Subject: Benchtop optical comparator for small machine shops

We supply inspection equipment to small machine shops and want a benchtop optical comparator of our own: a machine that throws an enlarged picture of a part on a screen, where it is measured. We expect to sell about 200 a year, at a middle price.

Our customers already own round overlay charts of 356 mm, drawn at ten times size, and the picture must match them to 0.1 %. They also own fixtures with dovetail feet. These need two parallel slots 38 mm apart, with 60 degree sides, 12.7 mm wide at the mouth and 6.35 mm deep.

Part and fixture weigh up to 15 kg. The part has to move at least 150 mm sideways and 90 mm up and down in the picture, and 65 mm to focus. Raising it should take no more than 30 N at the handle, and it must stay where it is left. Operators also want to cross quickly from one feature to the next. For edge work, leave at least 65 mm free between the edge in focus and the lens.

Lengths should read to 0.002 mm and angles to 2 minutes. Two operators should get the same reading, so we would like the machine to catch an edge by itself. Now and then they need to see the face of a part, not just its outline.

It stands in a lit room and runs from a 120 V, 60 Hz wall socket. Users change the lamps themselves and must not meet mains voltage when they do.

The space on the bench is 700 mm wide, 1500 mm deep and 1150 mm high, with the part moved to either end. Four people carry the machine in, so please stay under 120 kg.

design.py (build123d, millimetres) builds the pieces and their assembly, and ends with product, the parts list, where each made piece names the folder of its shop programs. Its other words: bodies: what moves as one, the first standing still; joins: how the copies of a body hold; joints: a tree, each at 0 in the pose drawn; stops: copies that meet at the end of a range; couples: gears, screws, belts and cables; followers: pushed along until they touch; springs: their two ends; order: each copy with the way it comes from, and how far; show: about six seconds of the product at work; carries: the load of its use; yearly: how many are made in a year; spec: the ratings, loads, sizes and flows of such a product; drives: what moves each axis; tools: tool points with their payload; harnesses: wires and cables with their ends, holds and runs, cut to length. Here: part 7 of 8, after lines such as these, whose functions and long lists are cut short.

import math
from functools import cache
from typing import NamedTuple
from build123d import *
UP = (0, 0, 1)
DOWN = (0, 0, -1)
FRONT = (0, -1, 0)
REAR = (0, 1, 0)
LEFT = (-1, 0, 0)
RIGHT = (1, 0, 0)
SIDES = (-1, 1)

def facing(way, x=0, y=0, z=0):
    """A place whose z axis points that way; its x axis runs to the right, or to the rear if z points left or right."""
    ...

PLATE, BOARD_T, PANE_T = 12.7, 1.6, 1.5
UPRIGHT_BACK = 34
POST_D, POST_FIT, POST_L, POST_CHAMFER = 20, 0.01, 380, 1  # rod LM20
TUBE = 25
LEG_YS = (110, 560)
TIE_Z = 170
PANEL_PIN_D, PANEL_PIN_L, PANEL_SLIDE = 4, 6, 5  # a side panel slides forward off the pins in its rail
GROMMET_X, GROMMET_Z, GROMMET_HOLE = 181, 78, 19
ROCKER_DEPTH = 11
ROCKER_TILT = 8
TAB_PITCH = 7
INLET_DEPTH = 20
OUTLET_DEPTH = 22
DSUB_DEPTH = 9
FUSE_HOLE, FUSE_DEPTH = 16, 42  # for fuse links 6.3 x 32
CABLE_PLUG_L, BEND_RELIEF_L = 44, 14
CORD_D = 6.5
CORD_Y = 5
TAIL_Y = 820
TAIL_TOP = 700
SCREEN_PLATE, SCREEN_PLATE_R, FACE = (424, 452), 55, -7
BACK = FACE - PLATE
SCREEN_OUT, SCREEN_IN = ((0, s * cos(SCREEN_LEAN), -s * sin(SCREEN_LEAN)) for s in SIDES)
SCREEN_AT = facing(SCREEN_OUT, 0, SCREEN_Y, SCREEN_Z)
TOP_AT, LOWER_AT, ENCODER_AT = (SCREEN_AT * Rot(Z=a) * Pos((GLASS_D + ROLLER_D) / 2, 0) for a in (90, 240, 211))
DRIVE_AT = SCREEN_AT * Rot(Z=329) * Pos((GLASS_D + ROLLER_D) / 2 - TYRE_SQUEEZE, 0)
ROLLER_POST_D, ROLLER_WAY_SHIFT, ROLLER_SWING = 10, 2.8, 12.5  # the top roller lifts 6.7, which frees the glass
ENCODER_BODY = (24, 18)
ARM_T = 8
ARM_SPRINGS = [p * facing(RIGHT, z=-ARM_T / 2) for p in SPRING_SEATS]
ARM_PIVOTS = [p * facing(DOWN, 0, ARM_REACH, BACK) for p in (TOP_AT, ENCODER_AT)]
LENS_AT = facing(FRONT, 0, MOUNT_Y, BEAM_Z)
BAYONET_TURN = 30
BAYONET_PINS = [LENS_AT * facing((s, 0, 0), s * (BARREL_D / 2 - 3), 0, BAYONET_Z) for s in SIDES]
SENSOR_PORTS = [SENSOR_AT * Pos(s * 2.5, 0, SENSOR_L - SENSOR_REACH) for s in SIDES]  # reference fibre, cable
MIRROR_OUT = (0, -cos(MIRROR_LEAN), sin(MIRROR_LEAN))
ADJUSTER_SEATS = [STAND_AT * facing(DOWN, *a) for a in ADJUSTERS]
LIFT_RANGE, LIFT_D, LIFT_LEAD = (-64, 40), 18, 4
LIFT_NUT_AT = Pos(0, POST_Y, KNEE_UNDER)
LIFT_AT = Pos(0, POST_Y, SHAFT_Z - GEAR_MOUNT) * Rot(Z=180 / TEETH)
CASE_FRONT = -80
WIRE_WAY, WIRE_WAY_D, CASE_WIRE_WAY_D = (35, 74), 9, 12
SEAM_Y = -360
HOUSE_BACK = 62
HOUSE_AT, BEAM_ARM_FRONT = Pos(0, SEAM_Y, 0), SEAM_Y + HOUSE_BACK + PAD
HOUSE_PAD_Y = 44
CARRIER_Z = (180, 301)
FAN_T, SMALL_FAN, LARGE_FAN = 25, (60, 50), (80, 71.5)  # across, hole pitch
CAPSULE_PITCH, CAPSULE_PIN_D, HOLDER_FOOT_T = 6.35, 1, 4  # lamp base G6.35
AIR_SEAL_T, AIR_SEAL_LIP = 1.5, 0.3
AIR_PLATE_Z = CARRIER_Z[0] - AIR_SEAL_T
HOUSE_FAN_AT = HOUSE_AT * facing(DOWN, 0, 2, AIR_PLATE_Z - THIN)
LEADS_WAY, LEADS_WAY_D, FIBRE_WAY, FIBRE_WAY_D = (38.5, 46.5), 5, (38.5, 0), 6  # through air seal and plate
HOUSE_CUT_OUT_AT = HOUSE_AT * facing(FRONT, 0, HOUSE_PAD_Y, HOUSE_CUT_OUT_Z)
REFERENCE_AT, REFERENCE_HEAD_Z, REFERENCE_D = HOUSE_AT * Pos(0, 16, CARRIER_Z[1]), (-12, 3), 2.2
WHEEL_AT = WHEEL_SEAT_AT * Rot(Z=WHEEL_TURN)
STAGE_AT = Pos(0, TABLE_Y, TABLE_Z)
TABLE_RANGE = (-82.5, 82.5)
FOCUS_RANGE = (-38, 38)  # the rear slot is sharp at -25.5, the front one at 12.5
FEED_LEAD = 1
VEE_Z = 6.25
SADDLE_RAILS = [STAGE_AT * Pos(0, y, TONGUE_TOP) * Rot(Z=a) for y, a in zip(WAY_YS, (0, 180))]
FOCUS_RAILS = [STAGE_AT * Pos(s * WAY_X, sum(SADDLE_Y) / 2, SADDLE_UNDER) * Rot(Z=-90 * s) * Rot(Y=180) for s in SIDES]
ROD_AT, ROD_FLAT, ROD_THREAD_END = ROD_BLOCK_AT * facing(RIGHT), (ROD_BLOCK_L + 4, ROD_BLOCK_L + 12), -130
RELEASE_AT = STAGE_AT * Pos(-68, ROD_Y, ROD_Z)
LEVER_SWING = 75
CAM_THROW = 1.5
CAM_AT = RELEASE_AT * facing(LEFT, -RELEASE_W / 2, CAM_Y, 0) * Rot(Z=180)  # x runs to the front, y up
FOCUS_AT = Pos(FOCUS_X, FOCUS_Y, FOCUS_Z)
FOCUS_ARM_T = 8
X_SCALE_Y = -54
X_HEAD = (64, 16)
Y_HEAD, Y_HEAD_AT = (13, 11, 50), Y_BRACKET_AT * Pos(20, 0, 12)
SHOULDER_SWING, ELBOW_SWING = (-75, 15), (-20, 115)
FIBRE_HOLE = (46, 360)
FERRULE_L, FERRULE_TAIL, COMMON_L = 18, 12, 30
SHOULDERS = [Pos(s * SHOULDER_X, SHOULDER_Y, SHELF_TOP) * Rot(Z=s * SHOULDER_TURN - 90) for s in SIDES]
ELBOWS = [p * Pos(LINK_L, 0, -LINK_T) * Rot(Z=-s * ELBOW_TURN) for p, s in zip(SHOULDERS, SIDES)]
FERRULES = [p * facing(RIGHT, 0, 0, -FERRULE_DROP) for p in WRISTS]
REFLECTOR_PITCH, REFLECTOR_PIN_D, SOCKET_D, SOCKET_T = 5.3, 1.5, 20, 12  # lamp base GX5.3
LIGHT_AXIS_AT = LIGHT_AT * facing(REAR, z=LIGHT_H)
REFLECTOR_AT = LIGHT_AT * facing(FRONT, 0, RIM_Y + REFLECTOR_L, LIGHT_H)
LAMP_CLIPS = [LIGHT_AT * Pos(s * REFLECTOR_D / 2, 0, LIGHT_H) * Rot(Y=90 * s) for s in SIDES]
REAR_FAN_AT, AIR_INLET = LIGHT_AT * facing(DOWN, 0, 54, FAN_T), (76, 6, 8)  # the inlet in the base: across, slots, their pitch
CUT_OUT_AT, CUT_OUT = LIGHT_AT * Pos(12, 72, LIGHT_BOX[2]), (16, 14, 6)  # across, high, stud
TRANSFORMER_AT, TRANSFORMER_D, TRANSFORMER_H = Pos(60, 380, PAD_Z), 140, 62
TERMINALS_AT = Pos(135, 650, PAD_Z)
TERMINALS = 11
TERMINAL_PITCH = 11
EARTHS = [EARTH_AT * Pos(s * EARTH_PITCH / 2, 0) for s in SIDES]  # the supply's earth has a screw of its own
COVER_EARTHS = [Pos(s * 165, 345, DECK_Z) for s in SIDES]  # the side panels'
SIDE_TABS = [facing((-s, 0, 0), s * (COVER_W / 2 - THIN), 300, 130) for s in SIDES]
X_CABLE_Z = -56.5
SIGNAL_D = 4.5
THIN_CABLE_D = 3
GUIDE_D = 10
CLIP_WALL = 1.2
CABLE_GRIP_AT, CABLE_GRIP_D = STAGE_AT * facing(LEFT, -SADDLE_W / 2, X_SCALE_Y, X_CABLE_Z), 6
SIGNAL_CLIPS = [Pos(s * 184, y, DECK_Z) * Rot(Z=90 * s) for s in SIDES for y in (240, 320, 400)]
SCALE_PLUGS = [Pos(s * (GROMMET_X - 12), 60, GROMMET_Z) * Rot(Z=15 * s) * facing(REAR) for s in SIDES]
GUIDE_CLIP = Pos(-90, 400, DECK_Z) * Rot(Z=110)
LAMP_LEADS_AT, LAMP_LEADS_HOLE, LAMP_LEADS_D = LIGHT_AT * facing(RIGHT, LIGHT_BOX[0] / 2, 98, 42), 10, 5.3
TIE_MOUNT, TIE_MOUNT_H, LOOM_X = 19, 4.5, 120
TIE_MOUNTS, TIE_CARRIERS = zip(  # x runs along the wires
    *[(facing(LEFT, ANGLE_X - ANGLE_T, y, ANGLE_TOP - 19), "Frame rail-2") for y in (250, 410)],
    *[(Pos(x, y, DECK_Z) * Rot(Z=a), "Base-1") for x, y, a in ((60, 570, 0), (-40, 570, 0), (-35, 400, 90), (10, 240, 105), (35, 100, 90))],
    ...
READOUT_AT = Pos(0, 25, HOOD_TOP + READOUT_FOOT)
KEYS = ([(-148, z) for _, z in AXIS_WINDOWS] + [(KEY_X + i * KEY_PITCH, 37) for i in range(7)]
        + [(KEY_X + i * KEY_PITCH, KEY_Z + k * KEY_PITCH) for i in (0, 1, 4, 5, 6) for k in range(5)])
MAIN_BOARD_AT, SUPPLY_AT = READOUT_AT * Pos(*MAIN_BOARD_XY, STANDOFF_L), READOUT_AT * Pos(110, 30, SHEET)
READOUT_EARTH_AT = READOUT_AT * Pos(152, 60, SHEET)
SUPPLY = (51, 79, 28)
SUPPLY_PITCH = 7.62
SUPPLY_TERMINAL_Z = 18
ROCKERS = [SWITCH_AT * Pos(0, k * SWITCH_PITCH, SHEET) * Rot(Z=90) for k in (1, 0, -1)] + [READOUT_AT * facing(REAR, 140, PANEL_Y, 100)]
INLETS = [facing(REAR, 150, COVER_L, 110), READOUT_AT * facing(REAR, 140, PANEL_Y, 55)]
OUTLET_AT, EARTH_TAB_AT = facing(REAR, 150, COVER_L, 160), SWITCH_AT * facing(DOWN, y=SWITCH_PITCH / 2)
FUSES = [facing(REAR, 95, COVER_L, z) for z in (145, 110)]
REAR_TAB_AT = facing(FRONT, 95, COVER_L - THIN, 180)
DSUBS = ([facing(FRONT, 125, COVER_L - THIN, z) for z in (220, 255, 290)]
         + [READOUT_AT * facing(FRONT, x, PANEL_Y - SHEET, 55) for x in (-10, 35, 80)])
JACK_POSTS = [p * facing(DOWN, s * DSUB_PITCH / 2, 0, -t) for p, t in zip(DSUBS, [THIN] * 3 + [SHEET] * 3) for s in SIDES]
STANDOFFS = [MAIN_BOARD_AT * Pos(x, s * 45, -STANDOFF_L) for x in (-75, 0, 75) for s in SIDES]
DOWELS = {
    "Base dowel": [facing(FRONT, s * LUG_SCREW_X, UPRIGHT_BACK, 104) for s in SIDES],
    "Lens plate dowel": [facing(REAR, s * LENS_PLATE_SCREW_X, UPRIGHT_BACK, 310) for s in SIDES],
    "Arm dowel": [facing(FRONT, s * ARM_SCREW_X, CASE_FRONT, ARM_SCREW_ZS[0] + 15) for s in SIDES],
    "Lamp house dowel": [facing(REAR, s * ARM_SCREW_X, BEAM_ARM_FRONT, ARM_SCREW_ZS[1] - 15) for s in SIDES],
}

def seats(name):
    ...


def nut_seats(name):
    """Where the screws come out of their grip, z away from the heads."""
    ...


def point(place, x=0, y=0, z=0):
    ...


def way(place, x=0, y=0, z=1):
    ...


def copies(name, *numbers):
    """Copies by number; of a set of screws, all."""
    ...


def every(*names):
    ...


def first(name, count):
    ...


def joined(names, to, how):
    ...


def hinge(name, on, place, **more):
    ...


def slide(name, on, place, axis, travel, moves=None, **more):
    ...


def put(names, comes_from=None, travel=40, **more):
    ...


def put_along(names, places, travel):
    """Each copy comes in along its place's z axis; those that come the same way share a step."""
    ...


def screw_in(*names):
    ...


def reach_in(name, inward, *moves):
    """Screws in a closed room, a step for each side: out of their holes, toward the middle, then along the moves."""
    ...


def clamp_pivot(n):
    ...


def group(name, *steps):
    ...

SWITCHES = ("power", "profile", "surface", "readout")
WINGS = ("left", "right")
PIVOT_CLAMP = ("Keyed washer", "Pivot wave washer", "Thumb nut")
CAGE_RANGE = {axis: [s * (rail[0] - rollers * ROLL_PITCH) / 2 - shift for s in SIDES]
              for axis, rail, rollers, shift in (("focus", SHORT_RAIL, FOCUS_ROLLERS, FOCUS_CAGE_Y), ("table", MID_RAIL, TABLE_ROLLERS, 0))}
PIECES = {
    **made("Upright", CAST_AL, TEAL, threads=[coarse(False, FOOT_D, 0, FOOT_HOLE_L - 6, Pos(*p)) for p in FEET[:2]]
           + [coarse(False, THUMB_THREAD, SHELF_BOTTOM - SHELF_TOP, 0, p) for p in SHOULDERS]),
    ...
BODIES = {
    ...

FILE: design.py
    "lamp fan": ["Lamp fan rotor-1"],
    "rear fan": ["Rear fan rotor-1"],
    **{f"{wing} fibre arm": [f"Fibre link-{n}"] for n, wing in enumerate(WINGS, 1)},
    **{f"{wing} fibre elbow": [f"Fibre link-{n + 2}", f"Elbow nut-{n}", f"Fibre post-{n}", f"Fibre ferrule-{n}", f"Ferrule set screw-{n}",
                               *[copy for name in ("Pivot stud", *PIVOT_CLAMP) for copy in copies(name, n + 2, n + 4)]]
       for n, wing in enumerate(WINGS, 1)},
}

REAR_FITTINGS = [*every("Mains inlet", "Mains outlet", "Profile fuse", "Surface fuse"), *first("Hole cap", 3)]
JOINS = [
    *[join for name, seat in zip(DOWELS, ("Base-1", "Upright-1", "Gear case-1", "Lamp house-1"))
      for join in joined(first(name, 2), seat, "press")],
    *[[f"Frame leg-{n}", other, "weld"] for n in range(1, 5)
      for other in (f"Frame shoe-{n}", f"Frame tie-{2 - n % 2}", f"Frame rail-{(n + 1) // 2}")],  # MIG fillets
    *joined(["Stand plate-1", *first("Stand gusset", 2)], "Stand foot-1", "weld"),
    *joined(first("Stand gusset", 2), "Stand plate-1", "weld"),
    *joined(["Foot bush-1", "Neck bush-1", "Shaft bush-1"], "Gear case-1", "press"), ["Shaft bush-2", "Lamp house-1", "press"],
    *joined([*first("Focus bush", 2), "Cable grip-1"], "Focus bracket-1", "press"), *joined(first("Bush circlip", 4), "Knee-1", "snap"),
    *joined(first("Rod bearing inner", 2), "Table rod-1", "press"),
    *joined(first("Lever stop pin", 2), "Release block-1", "press"), *joined(first("Bayonet pin", 2), "Lens barrel-1", "press"),
    ["Lift clip-1", "Lift screw-1", "snap"],
    ["Cam clip-1", "Release cam-1", "snap"], ["Spindle clip-1", "Drive spindle-1", "snap"], ["Spindle bush-1", "Screen plate-1", "press"],
    *joined(first("Bayonet stop pin", 2), "Lens mount-1", "press"), ["Tyre-1", "Drive spindle-1", "press"],
    *[[f"Panel pin-{n}", f"Frame rail-{(n + 1) // 2}", "press"] for n in range(1, 5)],
    *[join for face in ("Mirror cell-1", "Mirror-1") for join in joined(first("Mirror pad", 3), face, "glue")],  # silicone
    *joined(["Splitter glass-1", "Relay lens-1"], "Splitter block-1", "glue"),  # silicone
    ["Sensor tube-1", "Sensor cup-1", "glue"],  # retaining compound
    ["Hot mirror circlip-1", "Fibre block-1", "snap"], *[["Surface lamp-1", clip, "snap"] for clip in first("Lamp clip", 2)],
    *joined(copies("Panel nut", 1, 2, 3), "Left panel-1", "press"),
    *joined([*copies("Panel nut", 4, 5, 6), *first("Switch plate nut", 2)], "Right panel-1", "press"),
    *joined(first("Hatch nut", 2), "Rear panel-1", "press"), ["Light seal-1", "Rear panel-1", "glue"],
    ["Illuminator side-1", "Illuminator hood-1", "weld"], ["Cut-out nut-1", "Illuminator hood-1", "press"],
    *joined([*first("Lamp holder nut", 2), *first("Lamp fan nut", 4)], "Lamp carrier-1", "press"),
    *[[f"Tie mount-{n}", on, "glue"] for n, on in enumerate(TIE_CARRIERS, 1)], ["Lamp lead grommet-1", "Illuminator side-1", "snap"],
    ["Grommet-1", "Left panel-1", "snap"], ["Grommet-2", "Right panel-1", "snap"], ["Dust seal-1", "Left panel-1", "glue"],
    ["Dust seal-2", "Right panel-1", "glue"],
    *joined(first("Rocker switch", 3), "Switch plate-1", "snap"), *joined(REAR_FITTINGS, "Rear panel-1", "snap"),
    *joined(["Screen hood-1", *first("Housing insert", 4)], "Mirror housing-1", "glue"),  # epoxy
    *joined(first("Housing sleeve", 4), "Screen hood-1", "glue"),
    *joined(first("Readout foot", 4), "Screen hood-1", "rests"),
    ["Felt pad-1", "Index block-1", "glue"],
    ["Angle window-1", "Angle bezel-1", "glue"], ["Light pipe-1", "Angle bezel-1", "press"],
    *joined(first("Angle key", 2), "Angle board-1", "solder"),
    *joined([*first("Readout foot", 4), *first("Axis window", 2), "Text window-1"], "Readout chassis-1", "glue"),
    *joined(first("Panel stud", 7), "Readout chassis-1", "weld"), ["Earth tab-1", "Switch plate-1", "weld"],  # capacitor discharge
    ["Side earth tab-1", "Left panel-1", "weld"], ["Side earth tab-2", "Right panel-1", "weld"],
    ["Rear earth tab-1", "Rear panel-1", "weld"],
    *joined([*first("Standoff", len(STANDOFFS)), *first("Readout nut", 8)], "Readout chassis-1", "press"),
    *joined(["Readout inlet-1", "Rocker switch-4"], "Readout chassis-1", "snap"),
    *joined(first("Readout key", len(KEYS)), "Display board-1", "solder"),
    # lamps and plugs are pushed by hand into sprung contacts, and pull out again
    ["Profile lamp-1", "Profile lamp holder-1", "press"], ["Surface lamp holder-1", "Surface lamp-1", "press"],
    *[[f"Signal plug-{n}", f"Signal socket-{n}", "press"] for n in range(1, len(DSUBS) + 1)], ["Cord plug-1", "Mains outlet-1", "press"],
    ["Cord connector-1", "Readout inlet-1", "press"],
]

JOINTS = [
    hinge("lift wheel", "frame", WHEEL_AT, range=sorted(-360 * v / LIFT_LEAD for v in LIFT_RANGE)),
    hinge("lift screw", "frame", LIFT_AT),
    slide("lift", "frame", LIFT_NUT_AT, UP, LIFT_RANGE, "knee"),
    slide("focus", "knee", STAGE_AT, REAR, FOCUS_RANGE, "saddle"),
    hinge("focus knob", "saddle", FOCUS_AT * facing(REAR), range=[360 * v / FEED_LEAD for v in FOCUS_RANGE]),
    slide("table", "saddle", STAGE_AT, RIGHT, TABLE_RANGE),
    hinge("table wheel", "table", ROD_AT, range=[360 * v / FEED_LEAD for v in TABLE_RANGE]),
    *[slide(f"focus cage {n}", "saddle", p * Pos(Z=VEE_Z), REAR, CAGE_RANGE["focus"]) for n, p in enumerate(FOCUS_RAILS, 1)],
    *[slide(f"table cage {n}", "saddle", p * Pos(Z=VEE_Z), RIGHT, CAGE_RANGE["table"]) for n, p in enumerate(SADDLE_RAILS, 1)],
    hinge("release", "saddle", CAM_AT, range=[0, LEVER_SWING]),
    slide("half nut", "saddle", RELEASE_AT, FRONT, [0, CAM_THROW]),
    hinge("screen knob", "frame", DRIVE_AT),
    hinge("screen", "frame", SCREEN_AT, holds_by=["Felt pad-1", "Screen-1"]),
    hinge("roller arm", "frame", ARM_PIVOTS[0], range=[-ROLLER_SWING, 0]),
    hinge("top roller", "roller arm", TOP_AT),
    hinge("lower roller", "frame", LOWER_AT),
    hinge("encoder arm", "frame", ARM_PIVOTS[1], range=[-11, 0]),
    hinge("encoder wheel", "encoder arm", ENCODER_AT),
    *[hinge(f"{name} switch", "frame", p * facing(REAR), range=[0, 2 * ROCKER_TILT], holds_by=[f"Rocker switch-{n}", f"Switch rocker-{n}"])
      for n, (name, p) in enumerate(zip(SWITCHES, ROCKERS), 1)],
    hinge("lamp fan", "frame", HOUSE_FAN_AT),
    hinge("rear fan", "frame", REAR_FAN_AT),
    *[hinge(f"{wing} fibre arm", "frame", SHOULDERS[n], range=sorted(SIDES[n] * a for a in SHOULDER_SWING),
            holds_by=[f"Keyed washer-{n + 1}", f"Fibre link-{n + 1}"]) for n, wing in enumerate(WINGS)],
    *[hinge(f"{wing} fibre elbow", f"{wing} fibre arm", ELBOWS[n], range=sorted(SIDES[n] * a for a in ELBOW_SWING),
            holds_by=[f"Fibre link-{n + 1}", f"Fibre link-{n + 3}"]) for n, wing in enumerate(WINGS)],
]

ORDER = [
    put("Upright-1"),
    group("gear case", put("Gear case-1"), put(first("Arm dowel", 2), FRONT), put("Neck bush-1", DOWN, 90), put("Foot bush-1", DOWN),
          put("Shaft bush-1", REAR, 90), put("Lift shaft-1", FRONT, 90), put("Mitre gear-2", REAR, 70), put("Gear set screw-2", UP, 30),
          put(every("Thrust bearing seat", "Thrust bearing washer"), path=[[0, 0, 6], [0, 50, 0]]), put("Mitre gear-1", REAR, 60),
          put("Lift shim-1", REAR, 60), put("Lift screw-1", UP, 80), put("Lift clip-1", REAR, 60),
          *screw_in("Gear set screw")[:1], put("Lift nut-1", UP, 75), put("Lift stop washer-1", UP),
          *screw_in("Lift stop screw", "Grease plug")),
    put("@gear case", FRONT, 70), *screw_in("Gear case screw"),
    put("Lifting stirrup-3", DOWN), *screw_in("Case stirrup screw"),
    group("knee", put("Knee-1"), put(copies("Bush circlip", 1, 2), DOWN, 8), put(copies("Ball bush", 1, 2), UP, 205),
          put(first("Bush spacer", 2), UP, 165),
          put(copies("Ball bush", 3, 4), UP, 50), put(copies("Bush circlip", 3, 4), UP, 8),
          put(copies("Middle rail", 1, 2), UP), *screw_in("Knee rail screw")),
    put("@knee", FRONT, 120), put(first("Guide post", 2), UP, POST_L + 5),
    *screw_in("Post set screw", "Bush preload screw", "Lift nut screw"),
    group("lens mount", put("Lens mount-1"), put(first("Bayonet stop pin", 2), FRONT)),
    group("sensor tube", put("Sensor cup-1"), put("Sensor tube-1", DOWN)),
    group("lens plate", put("Lens plate-1"), put("@lens mount", FRONT), *screw_in("Lens mount screw"), put("Splitter block-1", REAR),
          *screw_in("Splitter screw"), put("Splitter glass-1", REAR), put("Relay lens-1", DOWN), put("@sensor tube", DOWN),
          put(first("Sensor tube washer", 2), DOWN), *screw_in("Sensor tube screw"), put("Edge sensor-1", DOWN), put("Sensor nut-1", DOWN),
          *screw_in("Sensor aiming screw"), put(copies("Tie mount", 16, 17), REAR, 80)),
    put(first("Lens plate dowel", 2), REAR), put("@lens plate", REAR, 80), *screw_in("Lens plate screw"),
    group("base", put("Base-1"), put(first("Base dowel", 2), FRONT), put(first("Lifting stirrup", 2), DOWN), *screw_in("Stirrup screw")),
    put("@base", REAR), *screw_in("Base screw"),
    put("Drive cover-1", path=[[0, 0, 25], [0, 12, 0], [-60, 0, 0], [0, 150, 0]]), *screw_in("Drive cover screw"),
    *[step for n in range(1, 5)
      for step in (group(f"foot {n}", put(f"Levelling foot-{n}"), put(f"Foot nut-{n}", UP)), put(f"@foot {n}", DOWN))],
    put(every("Lift scale", "Lift read head"), FRONT), *screw_in("Lift scale screw"), put("Lift head bracket-1", FRONT),
    *screw_in("Lift head bracket screw", "Lift head screw"),

    group("table", put("Table-1"), put(first("Table rail", 2), DOWN), *screw_in("Table rail screw"),
          put(every("Table scale", "Table read head"), DOWN), *screw_in("Table scale screw")),
    group("release", put("Release block-1"), put(first("Lever stop pin", 2), LEFT), put("Half nut-1", FRONT),
          put("Release cam-1", LEFT, 50), put("Cam clip-1", REAR, 8), put("Lever spring-1", LEFT),
          put("Release lever-1", LEFT), *screw_in("Lever set screw"), put("Half nut spring-1", FRONT), put("Spring plug-1", FRONT)),
    # a sleeve presses each bearing onto the rod by its inner ring; the outer rings slide into the block, up to the spacer
    group("rod and bearing", put("Table rod-1"), put(every("Rod bearing outer", "Rod bearing inner"), RIGHT, 50)),
    group("rod", put("Rod block-1"), put("Bearing spacer-1", LEFT), *screw_in("Spacer set screw"),
          put("@rod and bearing", LEFT, 50), put(["Rod bearing outer-2", "Rod bearing inner-2"], RIGHT),
          put("Table handwheel-1", RIGHT), *screw_in("Table wheel set screw"), put("Table handle-1", RIGHT)),
    group("stage", put("Saddle-1"), put(copies("Middle rail", 3, 4), UP), put(first("Focus rail", 2), DOWN),
          *screw_in("Saddle rail screw", "Focus rail screw"),
          put("@table", RIGHT, 320), put(first("Table cage", 2), RIGHT, 260),
          *put_along(first("Cage washer", 4), seats("Table cage stop"), 100),
          *screw_in("Table cage stop", "Table preload screw"), put(first("Table lock nut", 5), REAR, 6),
          put("Table head bracket-1", DOWN), *screw_in("Table head bracket screw", "Table head screw"),
          put("Table skirt-1", FRONT, 140), *put_along(first("Skirt washer", 4), seats("Skirt screw"), 10), *screw_in("Skirt screw"),
          put("@release", FRONT), *screw_in("Release block screw"), put("@rod", RIGHT, 170), *screw_in("Rod block screw")),
    put("@stage", FRONT, 170), put(first("Focus cage", 2), FRONT, 170),
    *put_along(copies("Cage washer", 5, 6, 7, 8), seats("Focus cage stop"), 10),
    *put_along(copies("Focus cage stop"), seats("Focus cage stop"), 28),
    # the right focus rail's screws are only snug until the preload is set; then each is run over the key hole in the knee and tightened
    *screw_in("Focus preload screw"), put(first("Focus lock nut", 3), RIGHT, 8),
    group("focus drive", put("Focus bracket-1"), put("Cable grip-1", LEFT), put("Focus bush-1", FRONT), put("Focus bush-2", REAR, 80),
          put("Focus screw-1", REAR, 130), put("Focus wave washer-1", FRONT),
          put("Focus knob-1", FRONT), *screw_in("Focus knob set screw", "Focus oil plug"), put("Focus nut-1", REAR, 60),
          put("Focus stop washer-1", REAR), *screw_in("Focus stop screw")),
    put("@focus drive", LEFT, 140), *screw_in("Focus bracket screw", "Focus nut screw"),

    put("Arm-1", FRONT, 360), *screw_in("Arm screw"),
    group("condenser", put("Condenser sleeve-1"),
          *[put(copy, FRONT, 50)
            for copy in every("Condenser", "Condenser spacer", "Heat filter", "Filter wave washer", "Condenser ring")]),
    group("lamp carrier", put("Lamp carrier-1"), put(first("Lamp holder nut", 2), DOWN, 10), put(first("Lamp fan nut", 4), UP, 10),
          put("Reference nut-1", DOWN, 10), put("Reference head-1", UP), put("Profile lamp holder-1", UP),
          put("Air seal-1", DOWN), put("Air plate-1", DOWN), put(every("Lamp fan case", "Lamp fan rotor"), DOWN),
          put("Finger guard-1", DOWN), *screw_in("Lamp holder screw", "Lamp fan screw")),
    group("lamp house", put("Lamp house-1"), put(first("Lamp house dowel", 2), REAR), put("Shaft bush-2", FRONT),
          put("Tie mount-8", path=[[0, -3, 0], [0, 0, 10], [0, -110, 0]]), put("@condenser", REAR, 50), *screw_in("Condenser set screw"),
          put("@lamp carrier", FRONT, 100), *screw_in("Lamp carrier screw"), put("Lamp house cut-out-1", FRONT, 70),
          put("Cover post-1", FRONT, 60), put("Profile lamp-1", path=[[0, 0, 9], [0, -40, 0]])),
    put("@lamp house", FRONT, 150), *screw_in("Lamp house screw"), put(copies("Tie mount", 25, 26), path=[[-10, 0, 0], [0, 0, -70]]),
    put("Lift handwheel-1", FRONT), *screw_in("Handwheel set screw"), put("Lift handle-1", FRONT),

    group("lens", put("Lens barrel-1"), *put_along(first("Bayonet pin", 2), BAYONET_PINS, 10),
          *[put(copy, FRONT, 115)
            for copy in every("Lens stop", "Rear element", "Rear spacer", "Middle element", "Lens spacer", "Front element", "Lens ring")]),
    put("@lens", FRONT, 100, turn={"at": point(LENS_AT), "axis": FRONT, "angle": BAYONET_TURN}),
    put("Lens plunger-1", path=[[12, 0, 0], [0, -120, 0]]),
    *[step for n, wing in enumerate(WINGS, 1) for step in (
        group(f"{wing} fibre arm", put(f"Fibre post-{n}"), put(f"Fibre ferrule-{n}", way(FERRULES[n - 1], z=-1)),
              put(f"Ferrule set screw-{n}", DOWN), put(f"Pivot stud-{n + 4}", UP), put(f"Fibre link-{n + 2}", UP), *clamp_pivot(n + 4),
              put(f"Fibre link-{n}", UP), put(f"Pivot stud-{n + 2}", UP), put(f"Elbow nut-{n}", DOWN), *clamp_pivot(n + 2)),
        put(f"Pivot stud-{n}", UP), put(f"@{wing} fibre arm", UP, 90), *clamp_pivot(n))],

    put([*every("Transformer", "Terminal strip"), *first("Earth washer", 4)], UP, 400),
    *screw_in("Transformer screw", "Terminal strip screw", "Earth screw", "Cover earth screw"),
    put("Inrush limiter-1", UP, 400), *screw_in("Limiter screw"),
    put(copies("Tie mount", *range(3, 8), 18, 19, 28), path=[[0, 0, 150], [0, 700, 0]]),
    group("frame", put(first("Frame shoe", 4)), put(first("Frame leg", 4), UP), put(first("Frame tie", 2), FRONT),
          put(first("Frame rail", 2), UP), put(first("Panel pin", 4), UP)),
    put("@frame", path=[[0, 0, 20], [0, 60, 0], [0, 0, 360]]), *reach_in("Frame screw", -60),
    group("mirror cell", put("Mirror cell-1"), *put_along(first("Mirror stud", 3), ADJUSTER_SEATS, 15),
          put(first("Mirror pad", 3), MIRROR_OUT), put("Mirror-1", MIRROR_OUT),
          *put_along(first("Mirror clip", 3), seats("Mirror clip screw"), 15), *screw_in("Mirror clip screw")),
    group("mirror", put("Stand foot-1"), put(first("Stand gusset", 2), UP), put("Stand plate-1", MIRROR_OUT),
          put(first("Mirror spring", 3), MIRROR_OUT), put("@mirror cell", MIRROR_OUT, 60),
          *put_along(first("Mirror washer", 3), ADJUSTER_SEATS, 20), *put_along(first("Mirror nut", 3), ADJUSTER_SEATS, 20),
          *screw_in("Mirror lock screw")),
    put("@mirror", UP, 320), *screw_in("Mirror stand screw"), put("Tie mount-27", path=[[0, 0, 5], [-25, 0, 0], [0, 0, 60], [-200, 0, 0]]),
    put(every("Rear fan case", "Rear fan rotor"), path=[[0, 0, 10], [-160, 0, 0]]), *screw_in("Rear fan screw"),
    group("fibre block", put("Fibre block-1"), put("Hot mirror-1", REAR), put("Hot mirror circlip-1", REAR),
          *put_along(first("Lamp clip", 2), LAMP_CLIPS, 20), *screw_in("Lamp clip screw")),
    group("illuminator", put("Illuminator hood-1"), put("Illuminator side-1", RIGHT), put("Cut-out nut-1", DOWN, 130),
          put("Thermal cut-out-1", UP), put("Lamp lead grommet-1", RIGHT), put("@fibre block", FRONT, 70), *screw_in("Fibre block screw"),
          put("Common ferrule-1", FRONT), put("Common ferrule set screw-1", LEFT, 50)),
    put("@illuminator", path=[[0, 0, 30], [-160, 0, 0]]), *screw_in("Illuminator screw"),
    put(copies("Tie mount", 1, 2, 9, 10), path=[[-40, 0, 0], [0, 0, 250]]), put(copies("Tie mount", 11, 12, 13), UP, 300),
    # the wiring is laid on the open frame; then the clips are closed round their cables
    *[put(copies(name, n, n + 1, n + 2), path=[[0, 0, 30], [s * 80, 0, 0]])
      for n, s in zip((1, 4), SIDES) for name in ("Cable clip", "Cable clip screw")],
    put("Guide clip-1", UP, 400), put("Cable clip screw-7", UP, 400),
    group("lamp cover", put("Lamp cover-1"), put("Baffle-1", REAR, 60), *screw_in("Baffle screw"), put(first("Baffle nut", 2), REAR, 60)),
    put("@lamp cover", path=[[0, -20, 0], [0, 0, 10], [0, -60, 0]]), put("Cover knob-1", FRONT),

    group("left panel", put("Left panel-1"), put("Side earth tab-1", RIGHT), put(copies("Panel nut", 1, 2, 3), FRONT),
          put("Dust seal-1", UP)),
    group("switch plate", put("Switch plate-1"), put("Earth tab-1", REAR)),
    group("right panel", put("Right panel-1"), put("Side earth tab-2", LEFT), put(copies("Panel nut", 4, 5, 6), FRONT),
          put("Dust seal-2", UP), put(first("Switch plate nut", 2), REAR),
          put("@switch plate", FRONT), *screw_in("Switch plate screw"),
          *[put([f"Rocker switch-{n}", f"Switch rocker-{n}"], FRONT) for n in (1, 2, 3)]),
    group("angle board", put("Angle board-1"), put(first("Angle key", 2), SCREEN_OUT)),
    group("index", put("Index block-1"), put("Felt pad-1", SCREEN_IN)),
    group("drive spindle", put("Drive spindle-1"), put("Tyre-1", SCREEN_IN)),
    group("screen plate", put("Screen plate-1"), put("@index", SCREEN_OUT), *screw_in("Index screw"),
          put(every("Spindle bush", "Angle bezel"), SCREEN_OUT), put(every("Angle window", "Light pipe"), SCREEN_OUT),
          put("Glass washer-4", SCREEN_OUT, 15), put("@drive spindle", SCREEN_OUT), put("Spindle clip-1", way(DRIVE_AT, -1, 0, 0), 10),
          put("@angle board", SCREEN_IN),
          *screw_in("Angle board screw"), put(every("Roller arm", "Encoder arm"), SCREEN_IN), put(first("Arm pivot", 2), SCREEN_IN),
          put(every("Encoder", "Encoder shaft"), SCREEN_IN),
          *put_along(first("Arm spring", 2), [p * Rot(X=180) for p in ARM_SPRINGS], 5),
          *put_along(first("Spring seat", 2), [p * Rot(X=180) for p in ARM_SPRINGS], 5), *screw_in("Spring seat screw", "Blanking screw"),
          put(copies("Tie mount", 14, 15), SCREEN_IN)),
    group("housing", put("Screen hood-1"), put("Mirror housing-1", REAR), put(first("Housing sleeve", 4), DOWN),
          *[put(copies("Housing insert", 2 + s, 3 + s), path=[[0, 0, 15], [-s * 60, 0, 0], [0, 0, -50]]) for s in SIDES],
          put("@screen plate", FRONT, 290, turn={"at": point(SCREEN_AT, 0, SCREEN_PLATE[1] / 2, FACE), "axis": LEFT, "angle": 3}),
          put("Left strut-1", path=[[60, 0, 0], [0, 0, -400]]), put("Right strut-1", path=[[-60, 0, 0], [0, 0, -400]]),
          *reach_in("Strut screw", 60, [0, 0, -400]), put("Screen stay-1", path=[[0, 100, 0], [0, 0, -200]]),
          *reach_in("Stay head screw", 10, [0, 120, 0], [0, 0, -200])),
    put("@housing", UP, 120), *reach_in("Housing front screw", 150, [0, 0, 200], [0, -400, 0]),
    *reach_in("Stay foot screw", 10, [0, 0, 200], [0, -400, 0]), *reach_in("Housing rear screw", 30, [0, 400, 0]),
    *[put(f"@{wing} panel", path=[[0, -PANEL_SLIDE, 0], [s * 60, 0, 0]]) for s, wing in zip(SIDES, WINGS)], *screw_in("Side panel screw"),
    put(first("Grommet", 2), FRONT),
    group("screen", put("Screen-1"), put(first("Clip bush", 4), SCREEN_IN), put(first("Clip washer", 4), SCREEN_OUT),
          put(first("Chart clip", 4), SCREEN_OUT), *screw_in("Chart clip screw")),
    put(first("Glass washer", 3), SCREEN_OUT, 15), put("@screen", path=[way(SCREEN_AT, -10, 10, 0), way(SCREEN_AT, z=15), [0, -260, 0]]),
    put(first("Screen roller", 2), SCREEN_OUT, 10),
    put(first("Roller axle", 2), SCREEN_OUT, 20), put("Encoder wheel-1", SCREEN_OUT), *screw_in("Encoder wheel set screw"),
    put("Screen knob-1", SCREEN_OUT), put("Screen knob set screw-1", path=[way(DRIVE_AT, 0, 25, 0), way(DRIVE_AT, z=30), [0, -200, 0]]),
    group("rear panel", put("Rear panel-1"), put(["Rear earth tab-1", *first("Hatch nut", 2), *first("Signal socket", 3)], FRONT),
          put(first("Jack post", 6), REAR), put(REAR_FITTINGS, REAR), put("Light seal-1", FRONT)),
    put("@rear panel", REAR), *screw_in("Rear panel screw"), put("Surface lamp-1", REAR, 90), put("Surface lamp holder-1", REAR, 50),
    put("Lamp hatch-1", REAR), *screw_in("Hatch screw"),

    group("display board", put("Display board-1"), put(first("Readout key", len(KEYS)), FRONT)),
    group("readout", put("Readout chassis-1"), put(first("Panel stud", 7), REAR), put(first("Standoff", len(STANDOFFS)), DOWN),
          *put_along(first("Readout nut", 8), nut_seats("Readout cover screw"), 5),
          put([*first("Axis window", 2), "Text window-1", *copies("Signal socket", 4, 5, 6)], FRONT),
          put(copies("Jack post", *range(7, 13)), REAR), put("Readout inlet-1", REAR), put(["Rocker switch-4", "Switch rocker-4"], REAR),
          put("@display board", path=[[0, 30, 0], [0, 0, 150]]), *screw_in("Display board screw"),
          put(every("Main board", "Power supply"), UP, 160), *screw_in("Main board screw", "Supply screw"),
          *screw_in("Readout earth screw"), put("Earth washer-5", UP, 160), put("Readout earth nut-1", UP, 160),
          put(first("Readout foot", 4), DOWN), put("Readout cover-1", UP, 170), *screw_in("Readout cover screw")),
    put("@readout", UP), put([*first("Signal plug", len(DSUBS)), "Cord plug-1", "Cord connector-1", *copies("Tie mount", 20, 21)], REAR,
                             100),
    put(first("Jack screw", len(JACK_POSTS)), REAR), put(copies("Tie mount", 22, 23, 24), UP, 350),
]


def lead(copy, place, by="lead", **more):
    return {"on": copy, "by": by, "at": point(place), "out": way(place), "row": way(place, 1, 0, 0), **more}


def clipped(copy, place, d):
    return {"by": copy, "at": point(place, z=d / 2 + CLIP_WALL), "along": way(place, 1, 0, 0), "after": copy}


def mounts(d, *numbers, aside=0):
    return {f"mount {n}": {"tie": f"Tie mount-{n}", "at": point(TIE_MOUNTS[n - 1], 0, aside, TIE_MOUNT_H + d / 2),
                           "along": way(TIE_MOUNTS[n - 1], 1, 0, 0)} for n in numbers}


def wire_way(y):
    return [WIRE_WAY[0], y, WIRE_WAY[1]]


def on_frame_tie(x, n=2, side=1):
    return {"tie": f"Frame tie-{n}", "at": [x, LEG_YS[n - 1], TIE_Z + side * (TUBE + SIGNAL_D) / 2], "along": RIGHT}


def terminal_row(s, *ways):
    row = TERMINALS_AT * facing((s, 0, 0), s * TERMINAL_PITCH, 0, 10)
    return lead("Terminal strip-1", row, "ferrule", pins={str(k): point(row, (k - (TERMINALS + 1) / 2) * TERMINAL_PITCH) for k in ways})


def supply_terminals(middle):
    return lead("Power supply-1", SUPPLY_AT * facing(REAR, middle * SUPPLY_PITCH, SUPPLY[1] / 2, SUPPLY_TERMINAL_Z), "ferrule",
                pitch=SUPPLY_PITCH)


def spades(copy, place, depth):
    return lead(copy, place * facing(DOWN, z=-depth), "spade 4.8", pitch=TAB_PITCH)


def ring_lug(screw, place, out):
    return {"on": screw, "by": "ring M4", "at": point(place), "out": out, "row": UP}


def on_tab(tab, place):
    return lead(tab, place * Pos(Z=1.5), "spade 6.3")


def solder_cups(n):
    return lead(f"Signal socket-{n}", DSUBS[n - 1] * Pos(Z=DSUB_DEPTH), "solder", pitch=2.77)


def header(board, ref, **more):
    return {"board": f"{board} board-1", "ref": ref, **more}


def signal_cable(start, end, cores, d=SIGNAL_D, end_pins=(1, 2, 3, 4, 5)):
    return {"kind": f"{len(cores)}x0.08 screened flex cable", "d": d, "from": start, "to": end,
            "cores": [[net, str(k + 1), str(end_pins[k]), colour, 0.1] for k, (net, colour) in enumerate(cores)]}


def socket_leads(name, ref, socket, length, cores, prefix=""):
    """From a header of the main board to a socket in the readout's back."""
    nets = ["+5V_OUT>+5V", "GND", *[f"{prefix}{net}>{net}" if prefix else net for net, _ in cores[2:]]]
    return {"name": f"{name} input", "after": "Readout earth nut-1",
            "ends": {"board": header("Main", ref, keyed="marked sleeve"), "socket": solder_cups(socket)},
            "runs": [{"via": ["board", length, "socket"], "cover": "twisted"}],
            "wires": [[net, f"board.{pin}", f"socket.{pin}", f"AWG26 {colour}", 0.2]
                      for pin, (net, (_, colour)) in enumerate(zip(nets, cores), 1)]}


def inline_plug(place, mates):
    return {"by": "M8 5", "at": point(place), "out": way(place), "row": way(place, 1, 0, 0), "mates": f"{mates}.plug"}


def scale_harness(axis, n, head_at, run, **holds):
    """A read head's own cable. It is plugged in front of the side panel; the pair is pushed in, and the slit grommet closes the hole."""
    grommet = {"by": f"Grommet-{n}", "at": [SIDES[n - 1] * GROMMET_X, 0, GROMMET_Z], "along": REAR, "after": f"Grommet-{n}"}
    return {"name": f"{axis} scale", "after": "@right panel",
            "ends": {"head": lead(f"{axis} read head-1", head_at), "plug": inline_plug(SCALE_PLUGS[n - 1] * facing(DOWN), f"{axis} lead")},
            "holds": {"grommet": grommet, **holds},
            "runs": [["head", *run, "grommet", 31.5, "plug"]],
            "cables": [signal_cable("head", "plug", SCALE_CORES)]}


def scale_lead(axis, n, clips, run, **ties):
    """From a read head's plug, with a loop that lets it reach out of the panel, along the base to a socket in the rear panel."""
    front, middle, rear = (f"clip {k}" for k in clips)
    return {"name": f"{axis} lead", "after": "Tie mount-11",
            "ends": {"plug": inline_plug(SCALE_PLUGS[n - 1], f"{axis} scale"), "socket": solder_cups(n)},
            "holds": {**{f"clip {k}": clipped(f"Cable clip-{k}", SIGNAL_CLIPS[k - 1], SIGNAL_D) for k in clips}, **ties},
            "runs": [["plug", 235, [SIDES[n - 1] * 150, 165, 150], front, 81, middle, 81, rear, *run, "socket"]],
            "cables": [signal_cable("plug", "socket", SCALE_CORES)]}


def cover_earth(name, n, out, tab, tab_at, *run):
    """From a screw of its own in the base, with slack to unplug it once the cover is off."""
    return {"name": f"{name} earth", "after": "Tie mount-11",
            "ends": {"base": ring_lug(f"Cover earth screw-{n}", COVER_EARTHS[n - 1], out), "tab": on_tab(tab, tab_at)},
            "runs": [["base", *run, "tab"]], "wires": [["PE", "base.1", "tab.1", "AWG18 green-yellow PTFE"]]}


# Supplies
# 120 V 4 A from the C14 inlet and its 6.3 A fuse through the power switch to the C13 outlet and, through the inrush limiter, the
# transformer, all in the lower cover;
# 24 V 17.5 A from the transformer through a fuse and a switch each to a fan and, through a thermal cut-out, its lamp: 6.5 A on 10 A
# for the profile lamp, 11 A on 15 A for the surface lamp;
# earth to its screw on the base, from a second screw to the outlet, the rear panel and the switch plate, and from a screw each to the
# side panels;
# 5 V 2 A from the readout's supply to its boards and, by three D-sub 9 cables, to the read heads, edge sensor, angle board and encoder.
# On the terminal strip the inrush limiter joins ways 1 and 2, and jumpers 3 and 4, 5 and 6, and 7 to 9; each fan shares twin ferrules
# with its lamp.
SCALE_CORES = [("+5V", "brown"), ("GND", "white"), ("A", "green"), ("B", "yellow"), ("REF", "grey")]
SCREEN_CORES, ENCODER_CORES = [*SCALE_CORES[:2], ("ANGLE", "green"), ("EDGE", "yellow")], SCALE_CORES[:4]
HARNESSES = [
    {"name": "Light guide", "after": "@illuminator",
     "ends": {"common": lead("Common ferrule-1", LIGHT_AXIS_AT * facing(DOWN, z=PLATE - COMMON_L)),
              **{wing: lead(f"Fibre ferrule-{n + 1}", FERRULES[n] * facing(DOWN, z=-FERRULE_TAIL)) for n, wing in enumerate(WINGS)}},
     "holds": {"clip": clipped("Guide clip-1", GUIDE_CLIP, GUIDE_D),
               "fork": {"at": point(GUIDE_CLIP, -66, 0, 22), "along": way(GUIDE_CLIP, -1, 0, 0.5)}},
     "runs": [{"via": ["common", 235, "clip", 70, "fork"], "cover": "grey conduit 7"},
              *[{"via": ["fork", 580 + 20 * s, [s * 55 - 20, 250, 200], [s * 65, 140, 345],
                         [s * FIBRE_HOLE[0], UPRIGHT_BACK + PLATE / 2, FIBRE_HOLE[1]], wing], "cover": "grey conduit 4"}
                for s, wing in zip(SIDES, WINGS)]],
     "cables": [{"kind": "fibre", "d": 3, "from": "common", "to": wing} for wing in WINGS]},
    scale_harness("Table", 1, STAGE_AT * facing(LEFT, -X_HEAD[0] / 2, X_SCALE_Y, X_CABLE_Z),
                  [62, "grip", 345, [-160, -190, 205], [-190, -130, 145], [-186, -55, 88]],
                  grip={"by": "Cable grip-1", "at": point(CABLE_GRIP_AT, z=FOCUS_ARM_T / 2), "along": LEFT}),
    scale_lead("Table", 1, (1, 2, 3), [285, [-175, 490, 130], [-135, 545, 185], "left", 122, "right", 235],
               left=on_frame_tie(-70), right=on_frame_tie(50)),
    scale_harness("Lift", 2, Y_HEAD_AT * facing(DOWN, 0, Y_HEAD[1] / 2, -Y_HEAD[2] / 2),
                  [340, [98, -50, 50], [135, -105, 25], [178, -60, 62]]),
    scale_lead("Lift", 2, (4, 5, 6), [225, [160, 480, 130], "mount 11", 230], **mounts(SIGNAL_D, 11)),

    {"name": "Mains", "after": "Tie mount-11",
     "ends": {"inlet": spades("Mains inlet-1", INLETS[0], INLET_DEPTH), "outlet": spades("Mains outlet-1", OUTLET_AT, OUTLET_DEPTH),
              "strip": terminal_row(1, 2, 3, 4, 5, 6, 10, 11),
              **{name: ring_lug(f"Earth screw-{n + 1}", EARTHS[n], FRONT) for n, name in enumerate(("earth", "bond"))},
              "tab": on_tab("Earth tab-1", EARTH_TAB_AT), "rear tab": on_tab("Rear earth tab-1", REAR_TAB_AT),
              **{f"{name} fuse": spades(f"{name.title()} fuse-1", p, FUSE_DEPTH) for name, p in zip(SWITCHES[1:], FUSES)},
              **{name: spades(f"Rocker switch-{n + 1}", ROCKERS[n], ROCKER_DEPTH) for n, name in enumerate(SWITCHES[:3])}},
     "holds": {**mounts(9, 1, 2, 9, 10), "fork": {"at": [175, 635, 140], "along": DOWN}},
     "runs": [*[[name, 160, "mount 9"] for name in (*SWITCHES[:3], "tab")],
              {"via": ["mount 9", 175, "mount 1", 162, "mount 2", 210, "mount 10", 135, "fork"], "cover": "ties"},
              *[["fork", length, end] for end, length in (("inlet", 135), ("outlet", 130), ("earth", 120), ("bond", 120), ("strip", 90),
                                                          ("profile fuse", 150), ("surface fuse", 145), ("rear tab", 190))]],
     "wires": [["L", "inlet.1", "power.1", "AWG18 black 600 V", 4], ["LS", "power.2", "strip.2", "AWG18 black 600 V", 4],
               ["LS", "strip.2", "outlet.1", "AWG18 black 600 V", 0.3],
               ["N", "inlet.3", "strip.3", "AWG18 white 600 V", 4], ["N", "strip.4", "outlet.3", "AWG18 white 600 V", 0.3],
               ["PE", "inlet.2", "earth.1", "AWG18 green-yellow 600 V"],
               *[["PE", pin, "bond.1", "AWG18 green-yellow 600 V"] for pin in ("outlet.2", "tab.1", "rear tab.1")],
               *[[net, start, end, "AWG16 orange 600 V", 6.5] for net, start, end in
                 (("24V", "strip.5", "profile fuse.1"), ("PROFILE_FUSED", "profile fuse.2", "profile.1"),
                  ("PROFILE", "profile.2", "strip.10"))],
               *[[net, start, end, "AWG14 violet 600 V", 11] for net, start, end in
                 (("24V", "strip.6", "surface fuse.1"), ("SURFACE_FUSED", "surface fuse.2", "surface.1"),
                  ("SURFACE", "surface.2", "strip.11"))]]},
    {"name": "Transformer", "after": "Tie mount-11",
     "ends": {"strip": terminal_row(-1, 1, 3, 5, 7),
              "transformer": lead("Transformer-1", TRANSFORMER_AT * facing(REAR, 0, TRANSFORMER_D / 2, 25))},
     "holds": mounts(10, 28), "runs": [["strip", 165, [88, 610, 95], "mount 28", 77, "transformer"]],
     "cables": [{"kind": "2x0.75 mains cable", "d": 5.6, "from": "strip", "to": "transformer",
                 "cores": [["PRIMARY", "1", "1", "black", 3.7], ["N", "3", "2", "white", 3.7]]}],
     "wires": [["24V", "transformer.3", "strip.5", "AWG10 red", 17.5], ["0V", "transformer.4", "strip.7", "AWG10 blue", 17.5]]},
    {"name": "Loads", "after": "Tie mount-11",
     "ends": {"strip": terminal_row(-1, 8, 9, 10, 11),
              "surface lamp": lead("Surface lamp holder-1", REFLECTOR_AT * facing(FRONT, 0, -SOCKET_D / 2, -9), pitch=REFLECTOR_PITCH),
              "profile lamp": lead("Profile lamp holder-1", HOUSE_AT * facing(DOWN, z=CARRIER_Z[1]), "screw", pitch=CAPSULE_PITCH),
              "cut-out": lead("Thermal cut-out-1", CUT_OUT_AT * facing(RIGHT, CUT_OUT[0] / 2, 0, CUT_OUT[1] - 4), "spade 6.3",
                              pitch=TAB_PITCH),
              "house cut-out": lead("Lamp house cut-out-1", HOUSE_CUT_OUT_AT * Pos(Z=CUT_OUT[1]), "spade 6.3", pitch=TAB_PITCH),
              "rear fan": lead("Rear fan case-1", REAR_FAN_AT * facing(DOWN, 0, 1 - LARGE_FAN[0] / 2), "solder", pitch=6),
              "lamp fan": lead("Lamp fan case-1", HOUSE_FAN_AT * Pos(SMALL_FAN[0] / 2 - 2, -15, FAN_T) * Rot(Z=90), "solder", pitch=6)},
     "holds": {**mounts(7, 3, 4, 27), **mounts(6, 5, 6, 7, 8, 25, 26),
               "grommet": {"by": "Lamp lead grommet-1", "at": point(LAMP_LEADS_AT), "along": LEFT},
               "outside": {"at": point(LAMP_LEADS_AT, -18, -6, 26), "along": REAR},
               "inside": {"at": point(LAMP_LEADS_AT, z=-14), "along": LEFT},
               "fork": {"at": point(HOUSE_AT, WIRE_WAY[0], 25, 105), "along": UP},
               "upper fork": {"at": point(HOUSE_AT, 36, 32, 208), "along": (0, -1, 1)}},
     "runs": [["strip", 155, [85, 650, 72], "mount 3", 102, "mount 4", 110, [-72, 605, 78], "mount 27", 52, "outside", 125, "cut-out"],
              ["outside", 38, "grommet", 14, "inside", 60, "surface lamp"], ["inside", 40, "rear fan"],
              {"via": ["mount 3", 235, [-25, 520, 70], "mount 5", 172, "mount 6", 146, "mount 7",
                       247, wire_way(UPRIGHT_BACK), wire_way(CASE_FRONT), "mount 25", 91, "mount 26", 130, wire_way(SEAM_Y + HOUSE_BACK),
                       wire_way(SEAM_Y + HOUSE_PAD_Y - 3), "fork"], "cover": "sleeve"},
              ["fork", 55, "lamp fan"],
              {"via": ["fork", 50, "mount 8", 70, point(HOUSE_AT, *LEADS_WAY, CARRIER_Z[0]), "upper fork"], "cover": "sleeve"},
              ["upper fork", 100, point(HOUSE_AT, 20, -12, 225), "house cut-out"],
              ["upper fork", 115, point(HOUSE_AT, 22, 0, 255), "profile lamp"]],
     "wires": [["PROFILE", "strip.10", "house cut-out.1", "AWG16 orange PTFE", 6.3],
               ["PROFILE_LAMP", "house cut-out.2", "profile lamp.1", "AWG16 orange PTFE", 6.3],
               ["0V", "strip.8", "profile lamp.2", "AWG16 blue PTFE", 6.3],
               ["PROFILE", "strip.10", "lamp fan.1", "AWG16 orange PTFE", 0.2], ["0V", "strip.8", "lamp fan.2", "AWG16 blue PTFE", 0.2],
               ["SURFACE", "strip.11", "cut-out.1", "AWG14 violet PTFE", 10.4],
               ["SURFACE_LAMP", "cut-out.2", "surface lamp.1", "AWG14 violet PTFE", 10.4],
               ["0V", "strip.9", "surface lamp.2", "AWG14 blue PTFE", 10.4],
               ["SURFACE", "strip.11", "rear fan.1", "AWG14 violet PTFE", 0.6], ["0V", "strip.9", "rear fan.2", "AWG14 blue PTFE", 0.6]]},
    {"name": "Lamp reference", "after": "Tie mount-11",
     "ends": {"lamp": lead("Reference head-1", REFERENCE_AT * facing(DOWN, z=REFERENCE_HEAD_Z[0])),
              "sensor": lead("Edge sensor-1", SENSOR_PORTS[0], "spring")},
     "holds": {"seal": {"by": "Air seal-1", "at": point(HOUSE_AT, *FIBRE_WAY, AIR_PLATE_Z + AIR_SEAL_T / 2), "along": UP},
               **mounts(REFERENCE_D, 26, 25, 7, aside=-3.5)},
     "runs": [["lamp", 120, point(HOUSE_AT, 20, 10, 238), "seal", 205, point(HOUSE_AT, 36, 0, 110),
               wire_way(SEAM_Y + HOUSE_PAD_Y), wire_way(SEAM_Y + HOUSE_BACK), "mount 26", 91, "mount 25",
               255, wire_way(CASE_FRONT), wire_way(UPRIGHT_BACK), "mount 7",
               310, [30, 190, 80], [-20, 200, 85], [-15, 125, 90], "sensor"]],
     "cables": [{"kind": "fibre", "d": REFERENCE_D, "from": "lamp", "to": "sensor"}]},
    *[cover_earth(f"{wing.title()} panel", n + 1, FRONT, f"Side earth tab-{n + 1}", SIDE_TABS[n], 130, [SIDES[n] * 152, 295, 100])
      for n, wing in enumerate(WINGS)],
    {"name": "Encoder", "after": "Tie mount-15",
     "ends": {"encoder": lead("Encoder-1", ENCODER_AT * facing(REAR, 0, ENCODER_BODY[0] / 2, BACK - ARM_T - ENCODER_BODY[1] + 4)),
              "board": header("Angle", "J2")},
     "holds": mounts(THIN_CABLE_D, 14, 15),
     "runs": [["encoder", 160, "mount 14", 116, "mount 15", 90, "board"]],
     "cables": [signal_cable("encoder", "board", ENCODER_CORES, THIN_CABLE_D)]},
    {"name": "Screen", "after": "Tie mount-11",
     "ends": {"board": header("Angle", "J1", after="@housing"), "sensor": lead("Edge sensor-1", SENSOR_PORTS[1]),
              "socket": solder_cups(3)},
     "holds": {**mounts(THIN_CABLE_D, 16, 17), **mounts(2 * THIN_CABLE_D, 13, 18, 19, 12), "tie": on_frame_tie(75, 1, -1)},
     "runs": [["board", 155, "mount 16", 116, "mount 17", 105, "mount 13"],
              ["sensor", 120, [30, 92, 110], "tie", 160, [125, 85, 160], [112, 62, 185], "mount 13"],
              {"via": ["mount 13", 225, "mount 18", 141, "mount 19", 220, "mount 12", 240, "socket"], "cover": "ties"}],
     "cables": [signal_cable("board", "socket", SCREEN_CORES[:3], THIN_CABLE_D),
                signal_cable("sensor", "socket", SCREEN_CORES[:2] + SCREEN_CORES[3:], THIN_CABLE_D, (1, 2, 4))]},
    {"name": "Readout mains", "after": "Readout earth nut-1",
     "ends": {"inlet": spades("Readout inlet-1", INLETS[1], INLET_DEPTH), "switch": spades("Rocker switch-4", ROCKERS[3], ROCKER_DEPTH),
              "supply": supply_terminals(1), "earth": ring_lug("Readout earth screw-1", READOUT_EARTH_AT, REAR)},
     "holds": {"fork": {"at": point(READOUT_AT, 145, 88, 40), "along": DOWN}},
     "runs": [["inlet", 30, "fork"], ["switch", 80, "fork"], ["fork", 42, "supply"], ["fork", 47, "earth"]],
     "wires": [["L", "inlet.1", "switch.1", "AWG18 black 600 V", 0.3], ["LS", "switch.2", "supply.1", "AWG18 black 600 V", 0.3],
               ["N", "inlet.3", "supply.2", "AWG18 white 600 V", 0.3],
               ["PE", "inlet.2", "earth.1", "AWG18 green-yellow 600 V"], ["PE", "supply.3", "earth.1", "AWG18 green-yellow 600 V"]]},
    {"name": "Readout 5 V", "after": "Readout earth nut-1", "ends": {"supply": supply_terminals(-1.5), "board": header("Main", "J1")},
     "runs": [{"via": ["supply", 120, "board"], "cover": "twisted"}],
     "wires": [["+5V", "supply.1", "board.1", "AWG20 red", 2], ["GND", "supply.2", "board.2", "AWG20 black", 2]]},
    {"name": "Display", "after": "Readout earth nut-1",
     "ends": {"main": header("Main", "J5", exit=FRONT), "display": header("Display", "J1", exit=DOWN)},
     "runs": [["main", 120, "display"]], "cables": [{"kind": "ribbon 20-way", "from": "main", "to": "display", "amps": 0.4}]},
    socket_leads("Table", "J2", 4, 95, SCALE_CORES, "X_"), socket_leads("Lift", "J3", 5, 110, SCALE_CORES, "Y_"),
    socket_leads("Screen", "J4", 6, 125, SCREEN_CORES),
    {"name": "Readout loom",
     "ends": {**{f"plug {n}": lead(f"Signal socket-{n}", p * facing(DOWN, z=-CABLE_PLUG_L), "D-sub 9", drawn=f"Signal plug-{n}",
                                   keyed="marked sleeve") for n, p in enumerate(DSUBS, 1)},
              "outlet": lead("Mains outlet-1", OUTLET_AT * Pos(Z=CABLE_PLUG_L), "C13", drawn="Cord plug-1"),
              "inlet": lead("Readout inlet-1", INLETS[1] * Pos(0, CORD_Y, CABLE_PLUG_L), "C13", drawn="Cord connector-1")},
     "holds": mounts(12.5, *range(20, 25)),
     "runs": [*[[end, length, "mount 20"] for end, length in (("plug 1", 245), ("plug 2", 210), ("plug 3", 170), ("outlet", 320))],
              {"via": ["mount 20", 181, "mount 21", 195, [LOOM_X, TAIL_Y + 12, TAIL_TOP + 10], "mount 22", 171, "mount 23", 171,
                       "mount 24"], "cover": "ties"},
              *[["mount 24", length, end] for end, length in (("plug 4", 280), ("plug 5", 255), ("plug 6", 240), ("inlet", 235))]],
     "cables": [*[signal_cable(f"plug {n}", f"plug {n + 3}", cores) for n, cores in enumerate((SCALE_CORES, SCALE_CORES, SCREEN_CORES), 1)],
                {"kind": "3x0.75 mains cable", "d": CORD_D, "from": "outlet", "to": "inlet",
                 "cores": [["LS>L", "1", "1", "black", 0.3], ["PE", "2", "2", "green-yellow", 0], ["N", "3", "3", "white", 0.3]]}]},
]


def fed(axis, travel):
    """A slide of the stage wound to there; its cages roll half as far."""
    wheel, sense = {"focus": ("focus knob", -1), "table": ("table wheel", 1)}[axis]
    return {wheel: 360 * travel / FEED_LEAD, **{f"{axis} cage {n}": sense * travel / 2 for n in (1, 2)}}


def lifted(travel):
    return {"lift wheel": -360 * travel / LIFT_LEAD}


def spread(angle):
    return {f"{wing} fibre elbow": s * angle for s, wing in zip(SIDES, WINGS)}


MEASURING = [
    ({"release": LEVER_SWING, **spread(25)}, 0.4),
    ({"release": 0, **spread(0)}, 0.4),
    (fed("focus", 30), 0.6),
    (fed("focus", -25.5), 0.8),
    (fed("table", -70), 1),
    ({**fed("table", 70), **lifted(-50)}, 1.2),
    ({**lifted(20), "screen knob": 6 * 360}, 1.1),
    ({**fed("table", 0), **fed("focus", 0), **lifted(0)}, 1),
]
SHOW = [
    {"move": {f"{name} switch": 2 * ROCKER_TILT for name in SWITCHES}, "seconds": 0.3},
    {"light": True, "seconds": 0.2},
    *[{"move": {**move, "lamp fan": 720 * n, "rear fan": 720 * n}, "seconds": seconds} for n, (move, seconds) in enumerate(MEASURING, 1)],
]

product = {
    "name": "Benchtop optical comparator",
    "yearly": 200,
    "pieces": PIECES,
    "bodies": BODIES,
    "joins": JOINS,
    "joints": JOINTS,
    "stops": [
        {"joint": "lift", "at": LIFT_RANGE[0], "between": ["Knee-1", "Upright-1"]},
        {"joint": "lift", "at": LIFT_RANGE[1], "between": ["Lift nut-1", "Lift stop washer-1"]},
        {"joint": "focus", "at": FOCUS_RANGE[0], "between": ["Focus stop washer-1", "Focus nut-1"]},
        {"joint": "focus", "at": FOCUS_RANGE[1], "between": ["Focus bracket-1", "Focus nut-1"]},
        *[{"joint": "table", "at": end, "between": ["Table skirt-1", "Saddle-1"]} for end in TABLE_RANGE],
        *[{"joint": "release", "at": end, "between": ["Release lever-1", f"Lever stop pin-{n}"]}
          for n, end in enumerate((0, LEVER_SWING), 1)],
    ],
    "couples": [
        {"follows": "lift screw", "drive": "lift wheel", "ratio": 1, "between": ["Mitre gear-1", "Mitre gear-2"]},
        {"follows": "lift", "drive": "lift screw", "ratio": -LIFT_LEAD / 360, "between": ["Lift nut-1", "Lift screw-1"]},
        {"follows": "focus", "drive": "focus knob", "ratio": FEED_LEAD / 360, "between": ["Focus nut-1", "Focus screw-1"]},
        # while the release lever is held, the nut is off the rod and the table is pushed by hand
        {"follows": "table", "drive": "table wheel", "ratio": FEED_LEAD / 360, "between": ["Half nut-1", "Table rod-1"]},
        {"follows": "screen", "drive": "screen knob", "between": ["Screen-1", "Tyre-1"], "friction": True},
        {"follows": "encoder wheel", "drive": "screen", "between": ["Encoder wheel-1", "Screen-1"], "friction": True},
        {"follows": "top roller", "drive": "screen", "between": ["Screen roller-1", "Screen-1"], "friction": True},
        {"follows": "lower roller", "drive": "screen", "between": ["Screen roller-2", "Screen-1"], "friction": True},
    ],
    "followers": [{"joint": "half nut", "between": ["Half nut-1", "Release cam-1"], "toward": -1}],
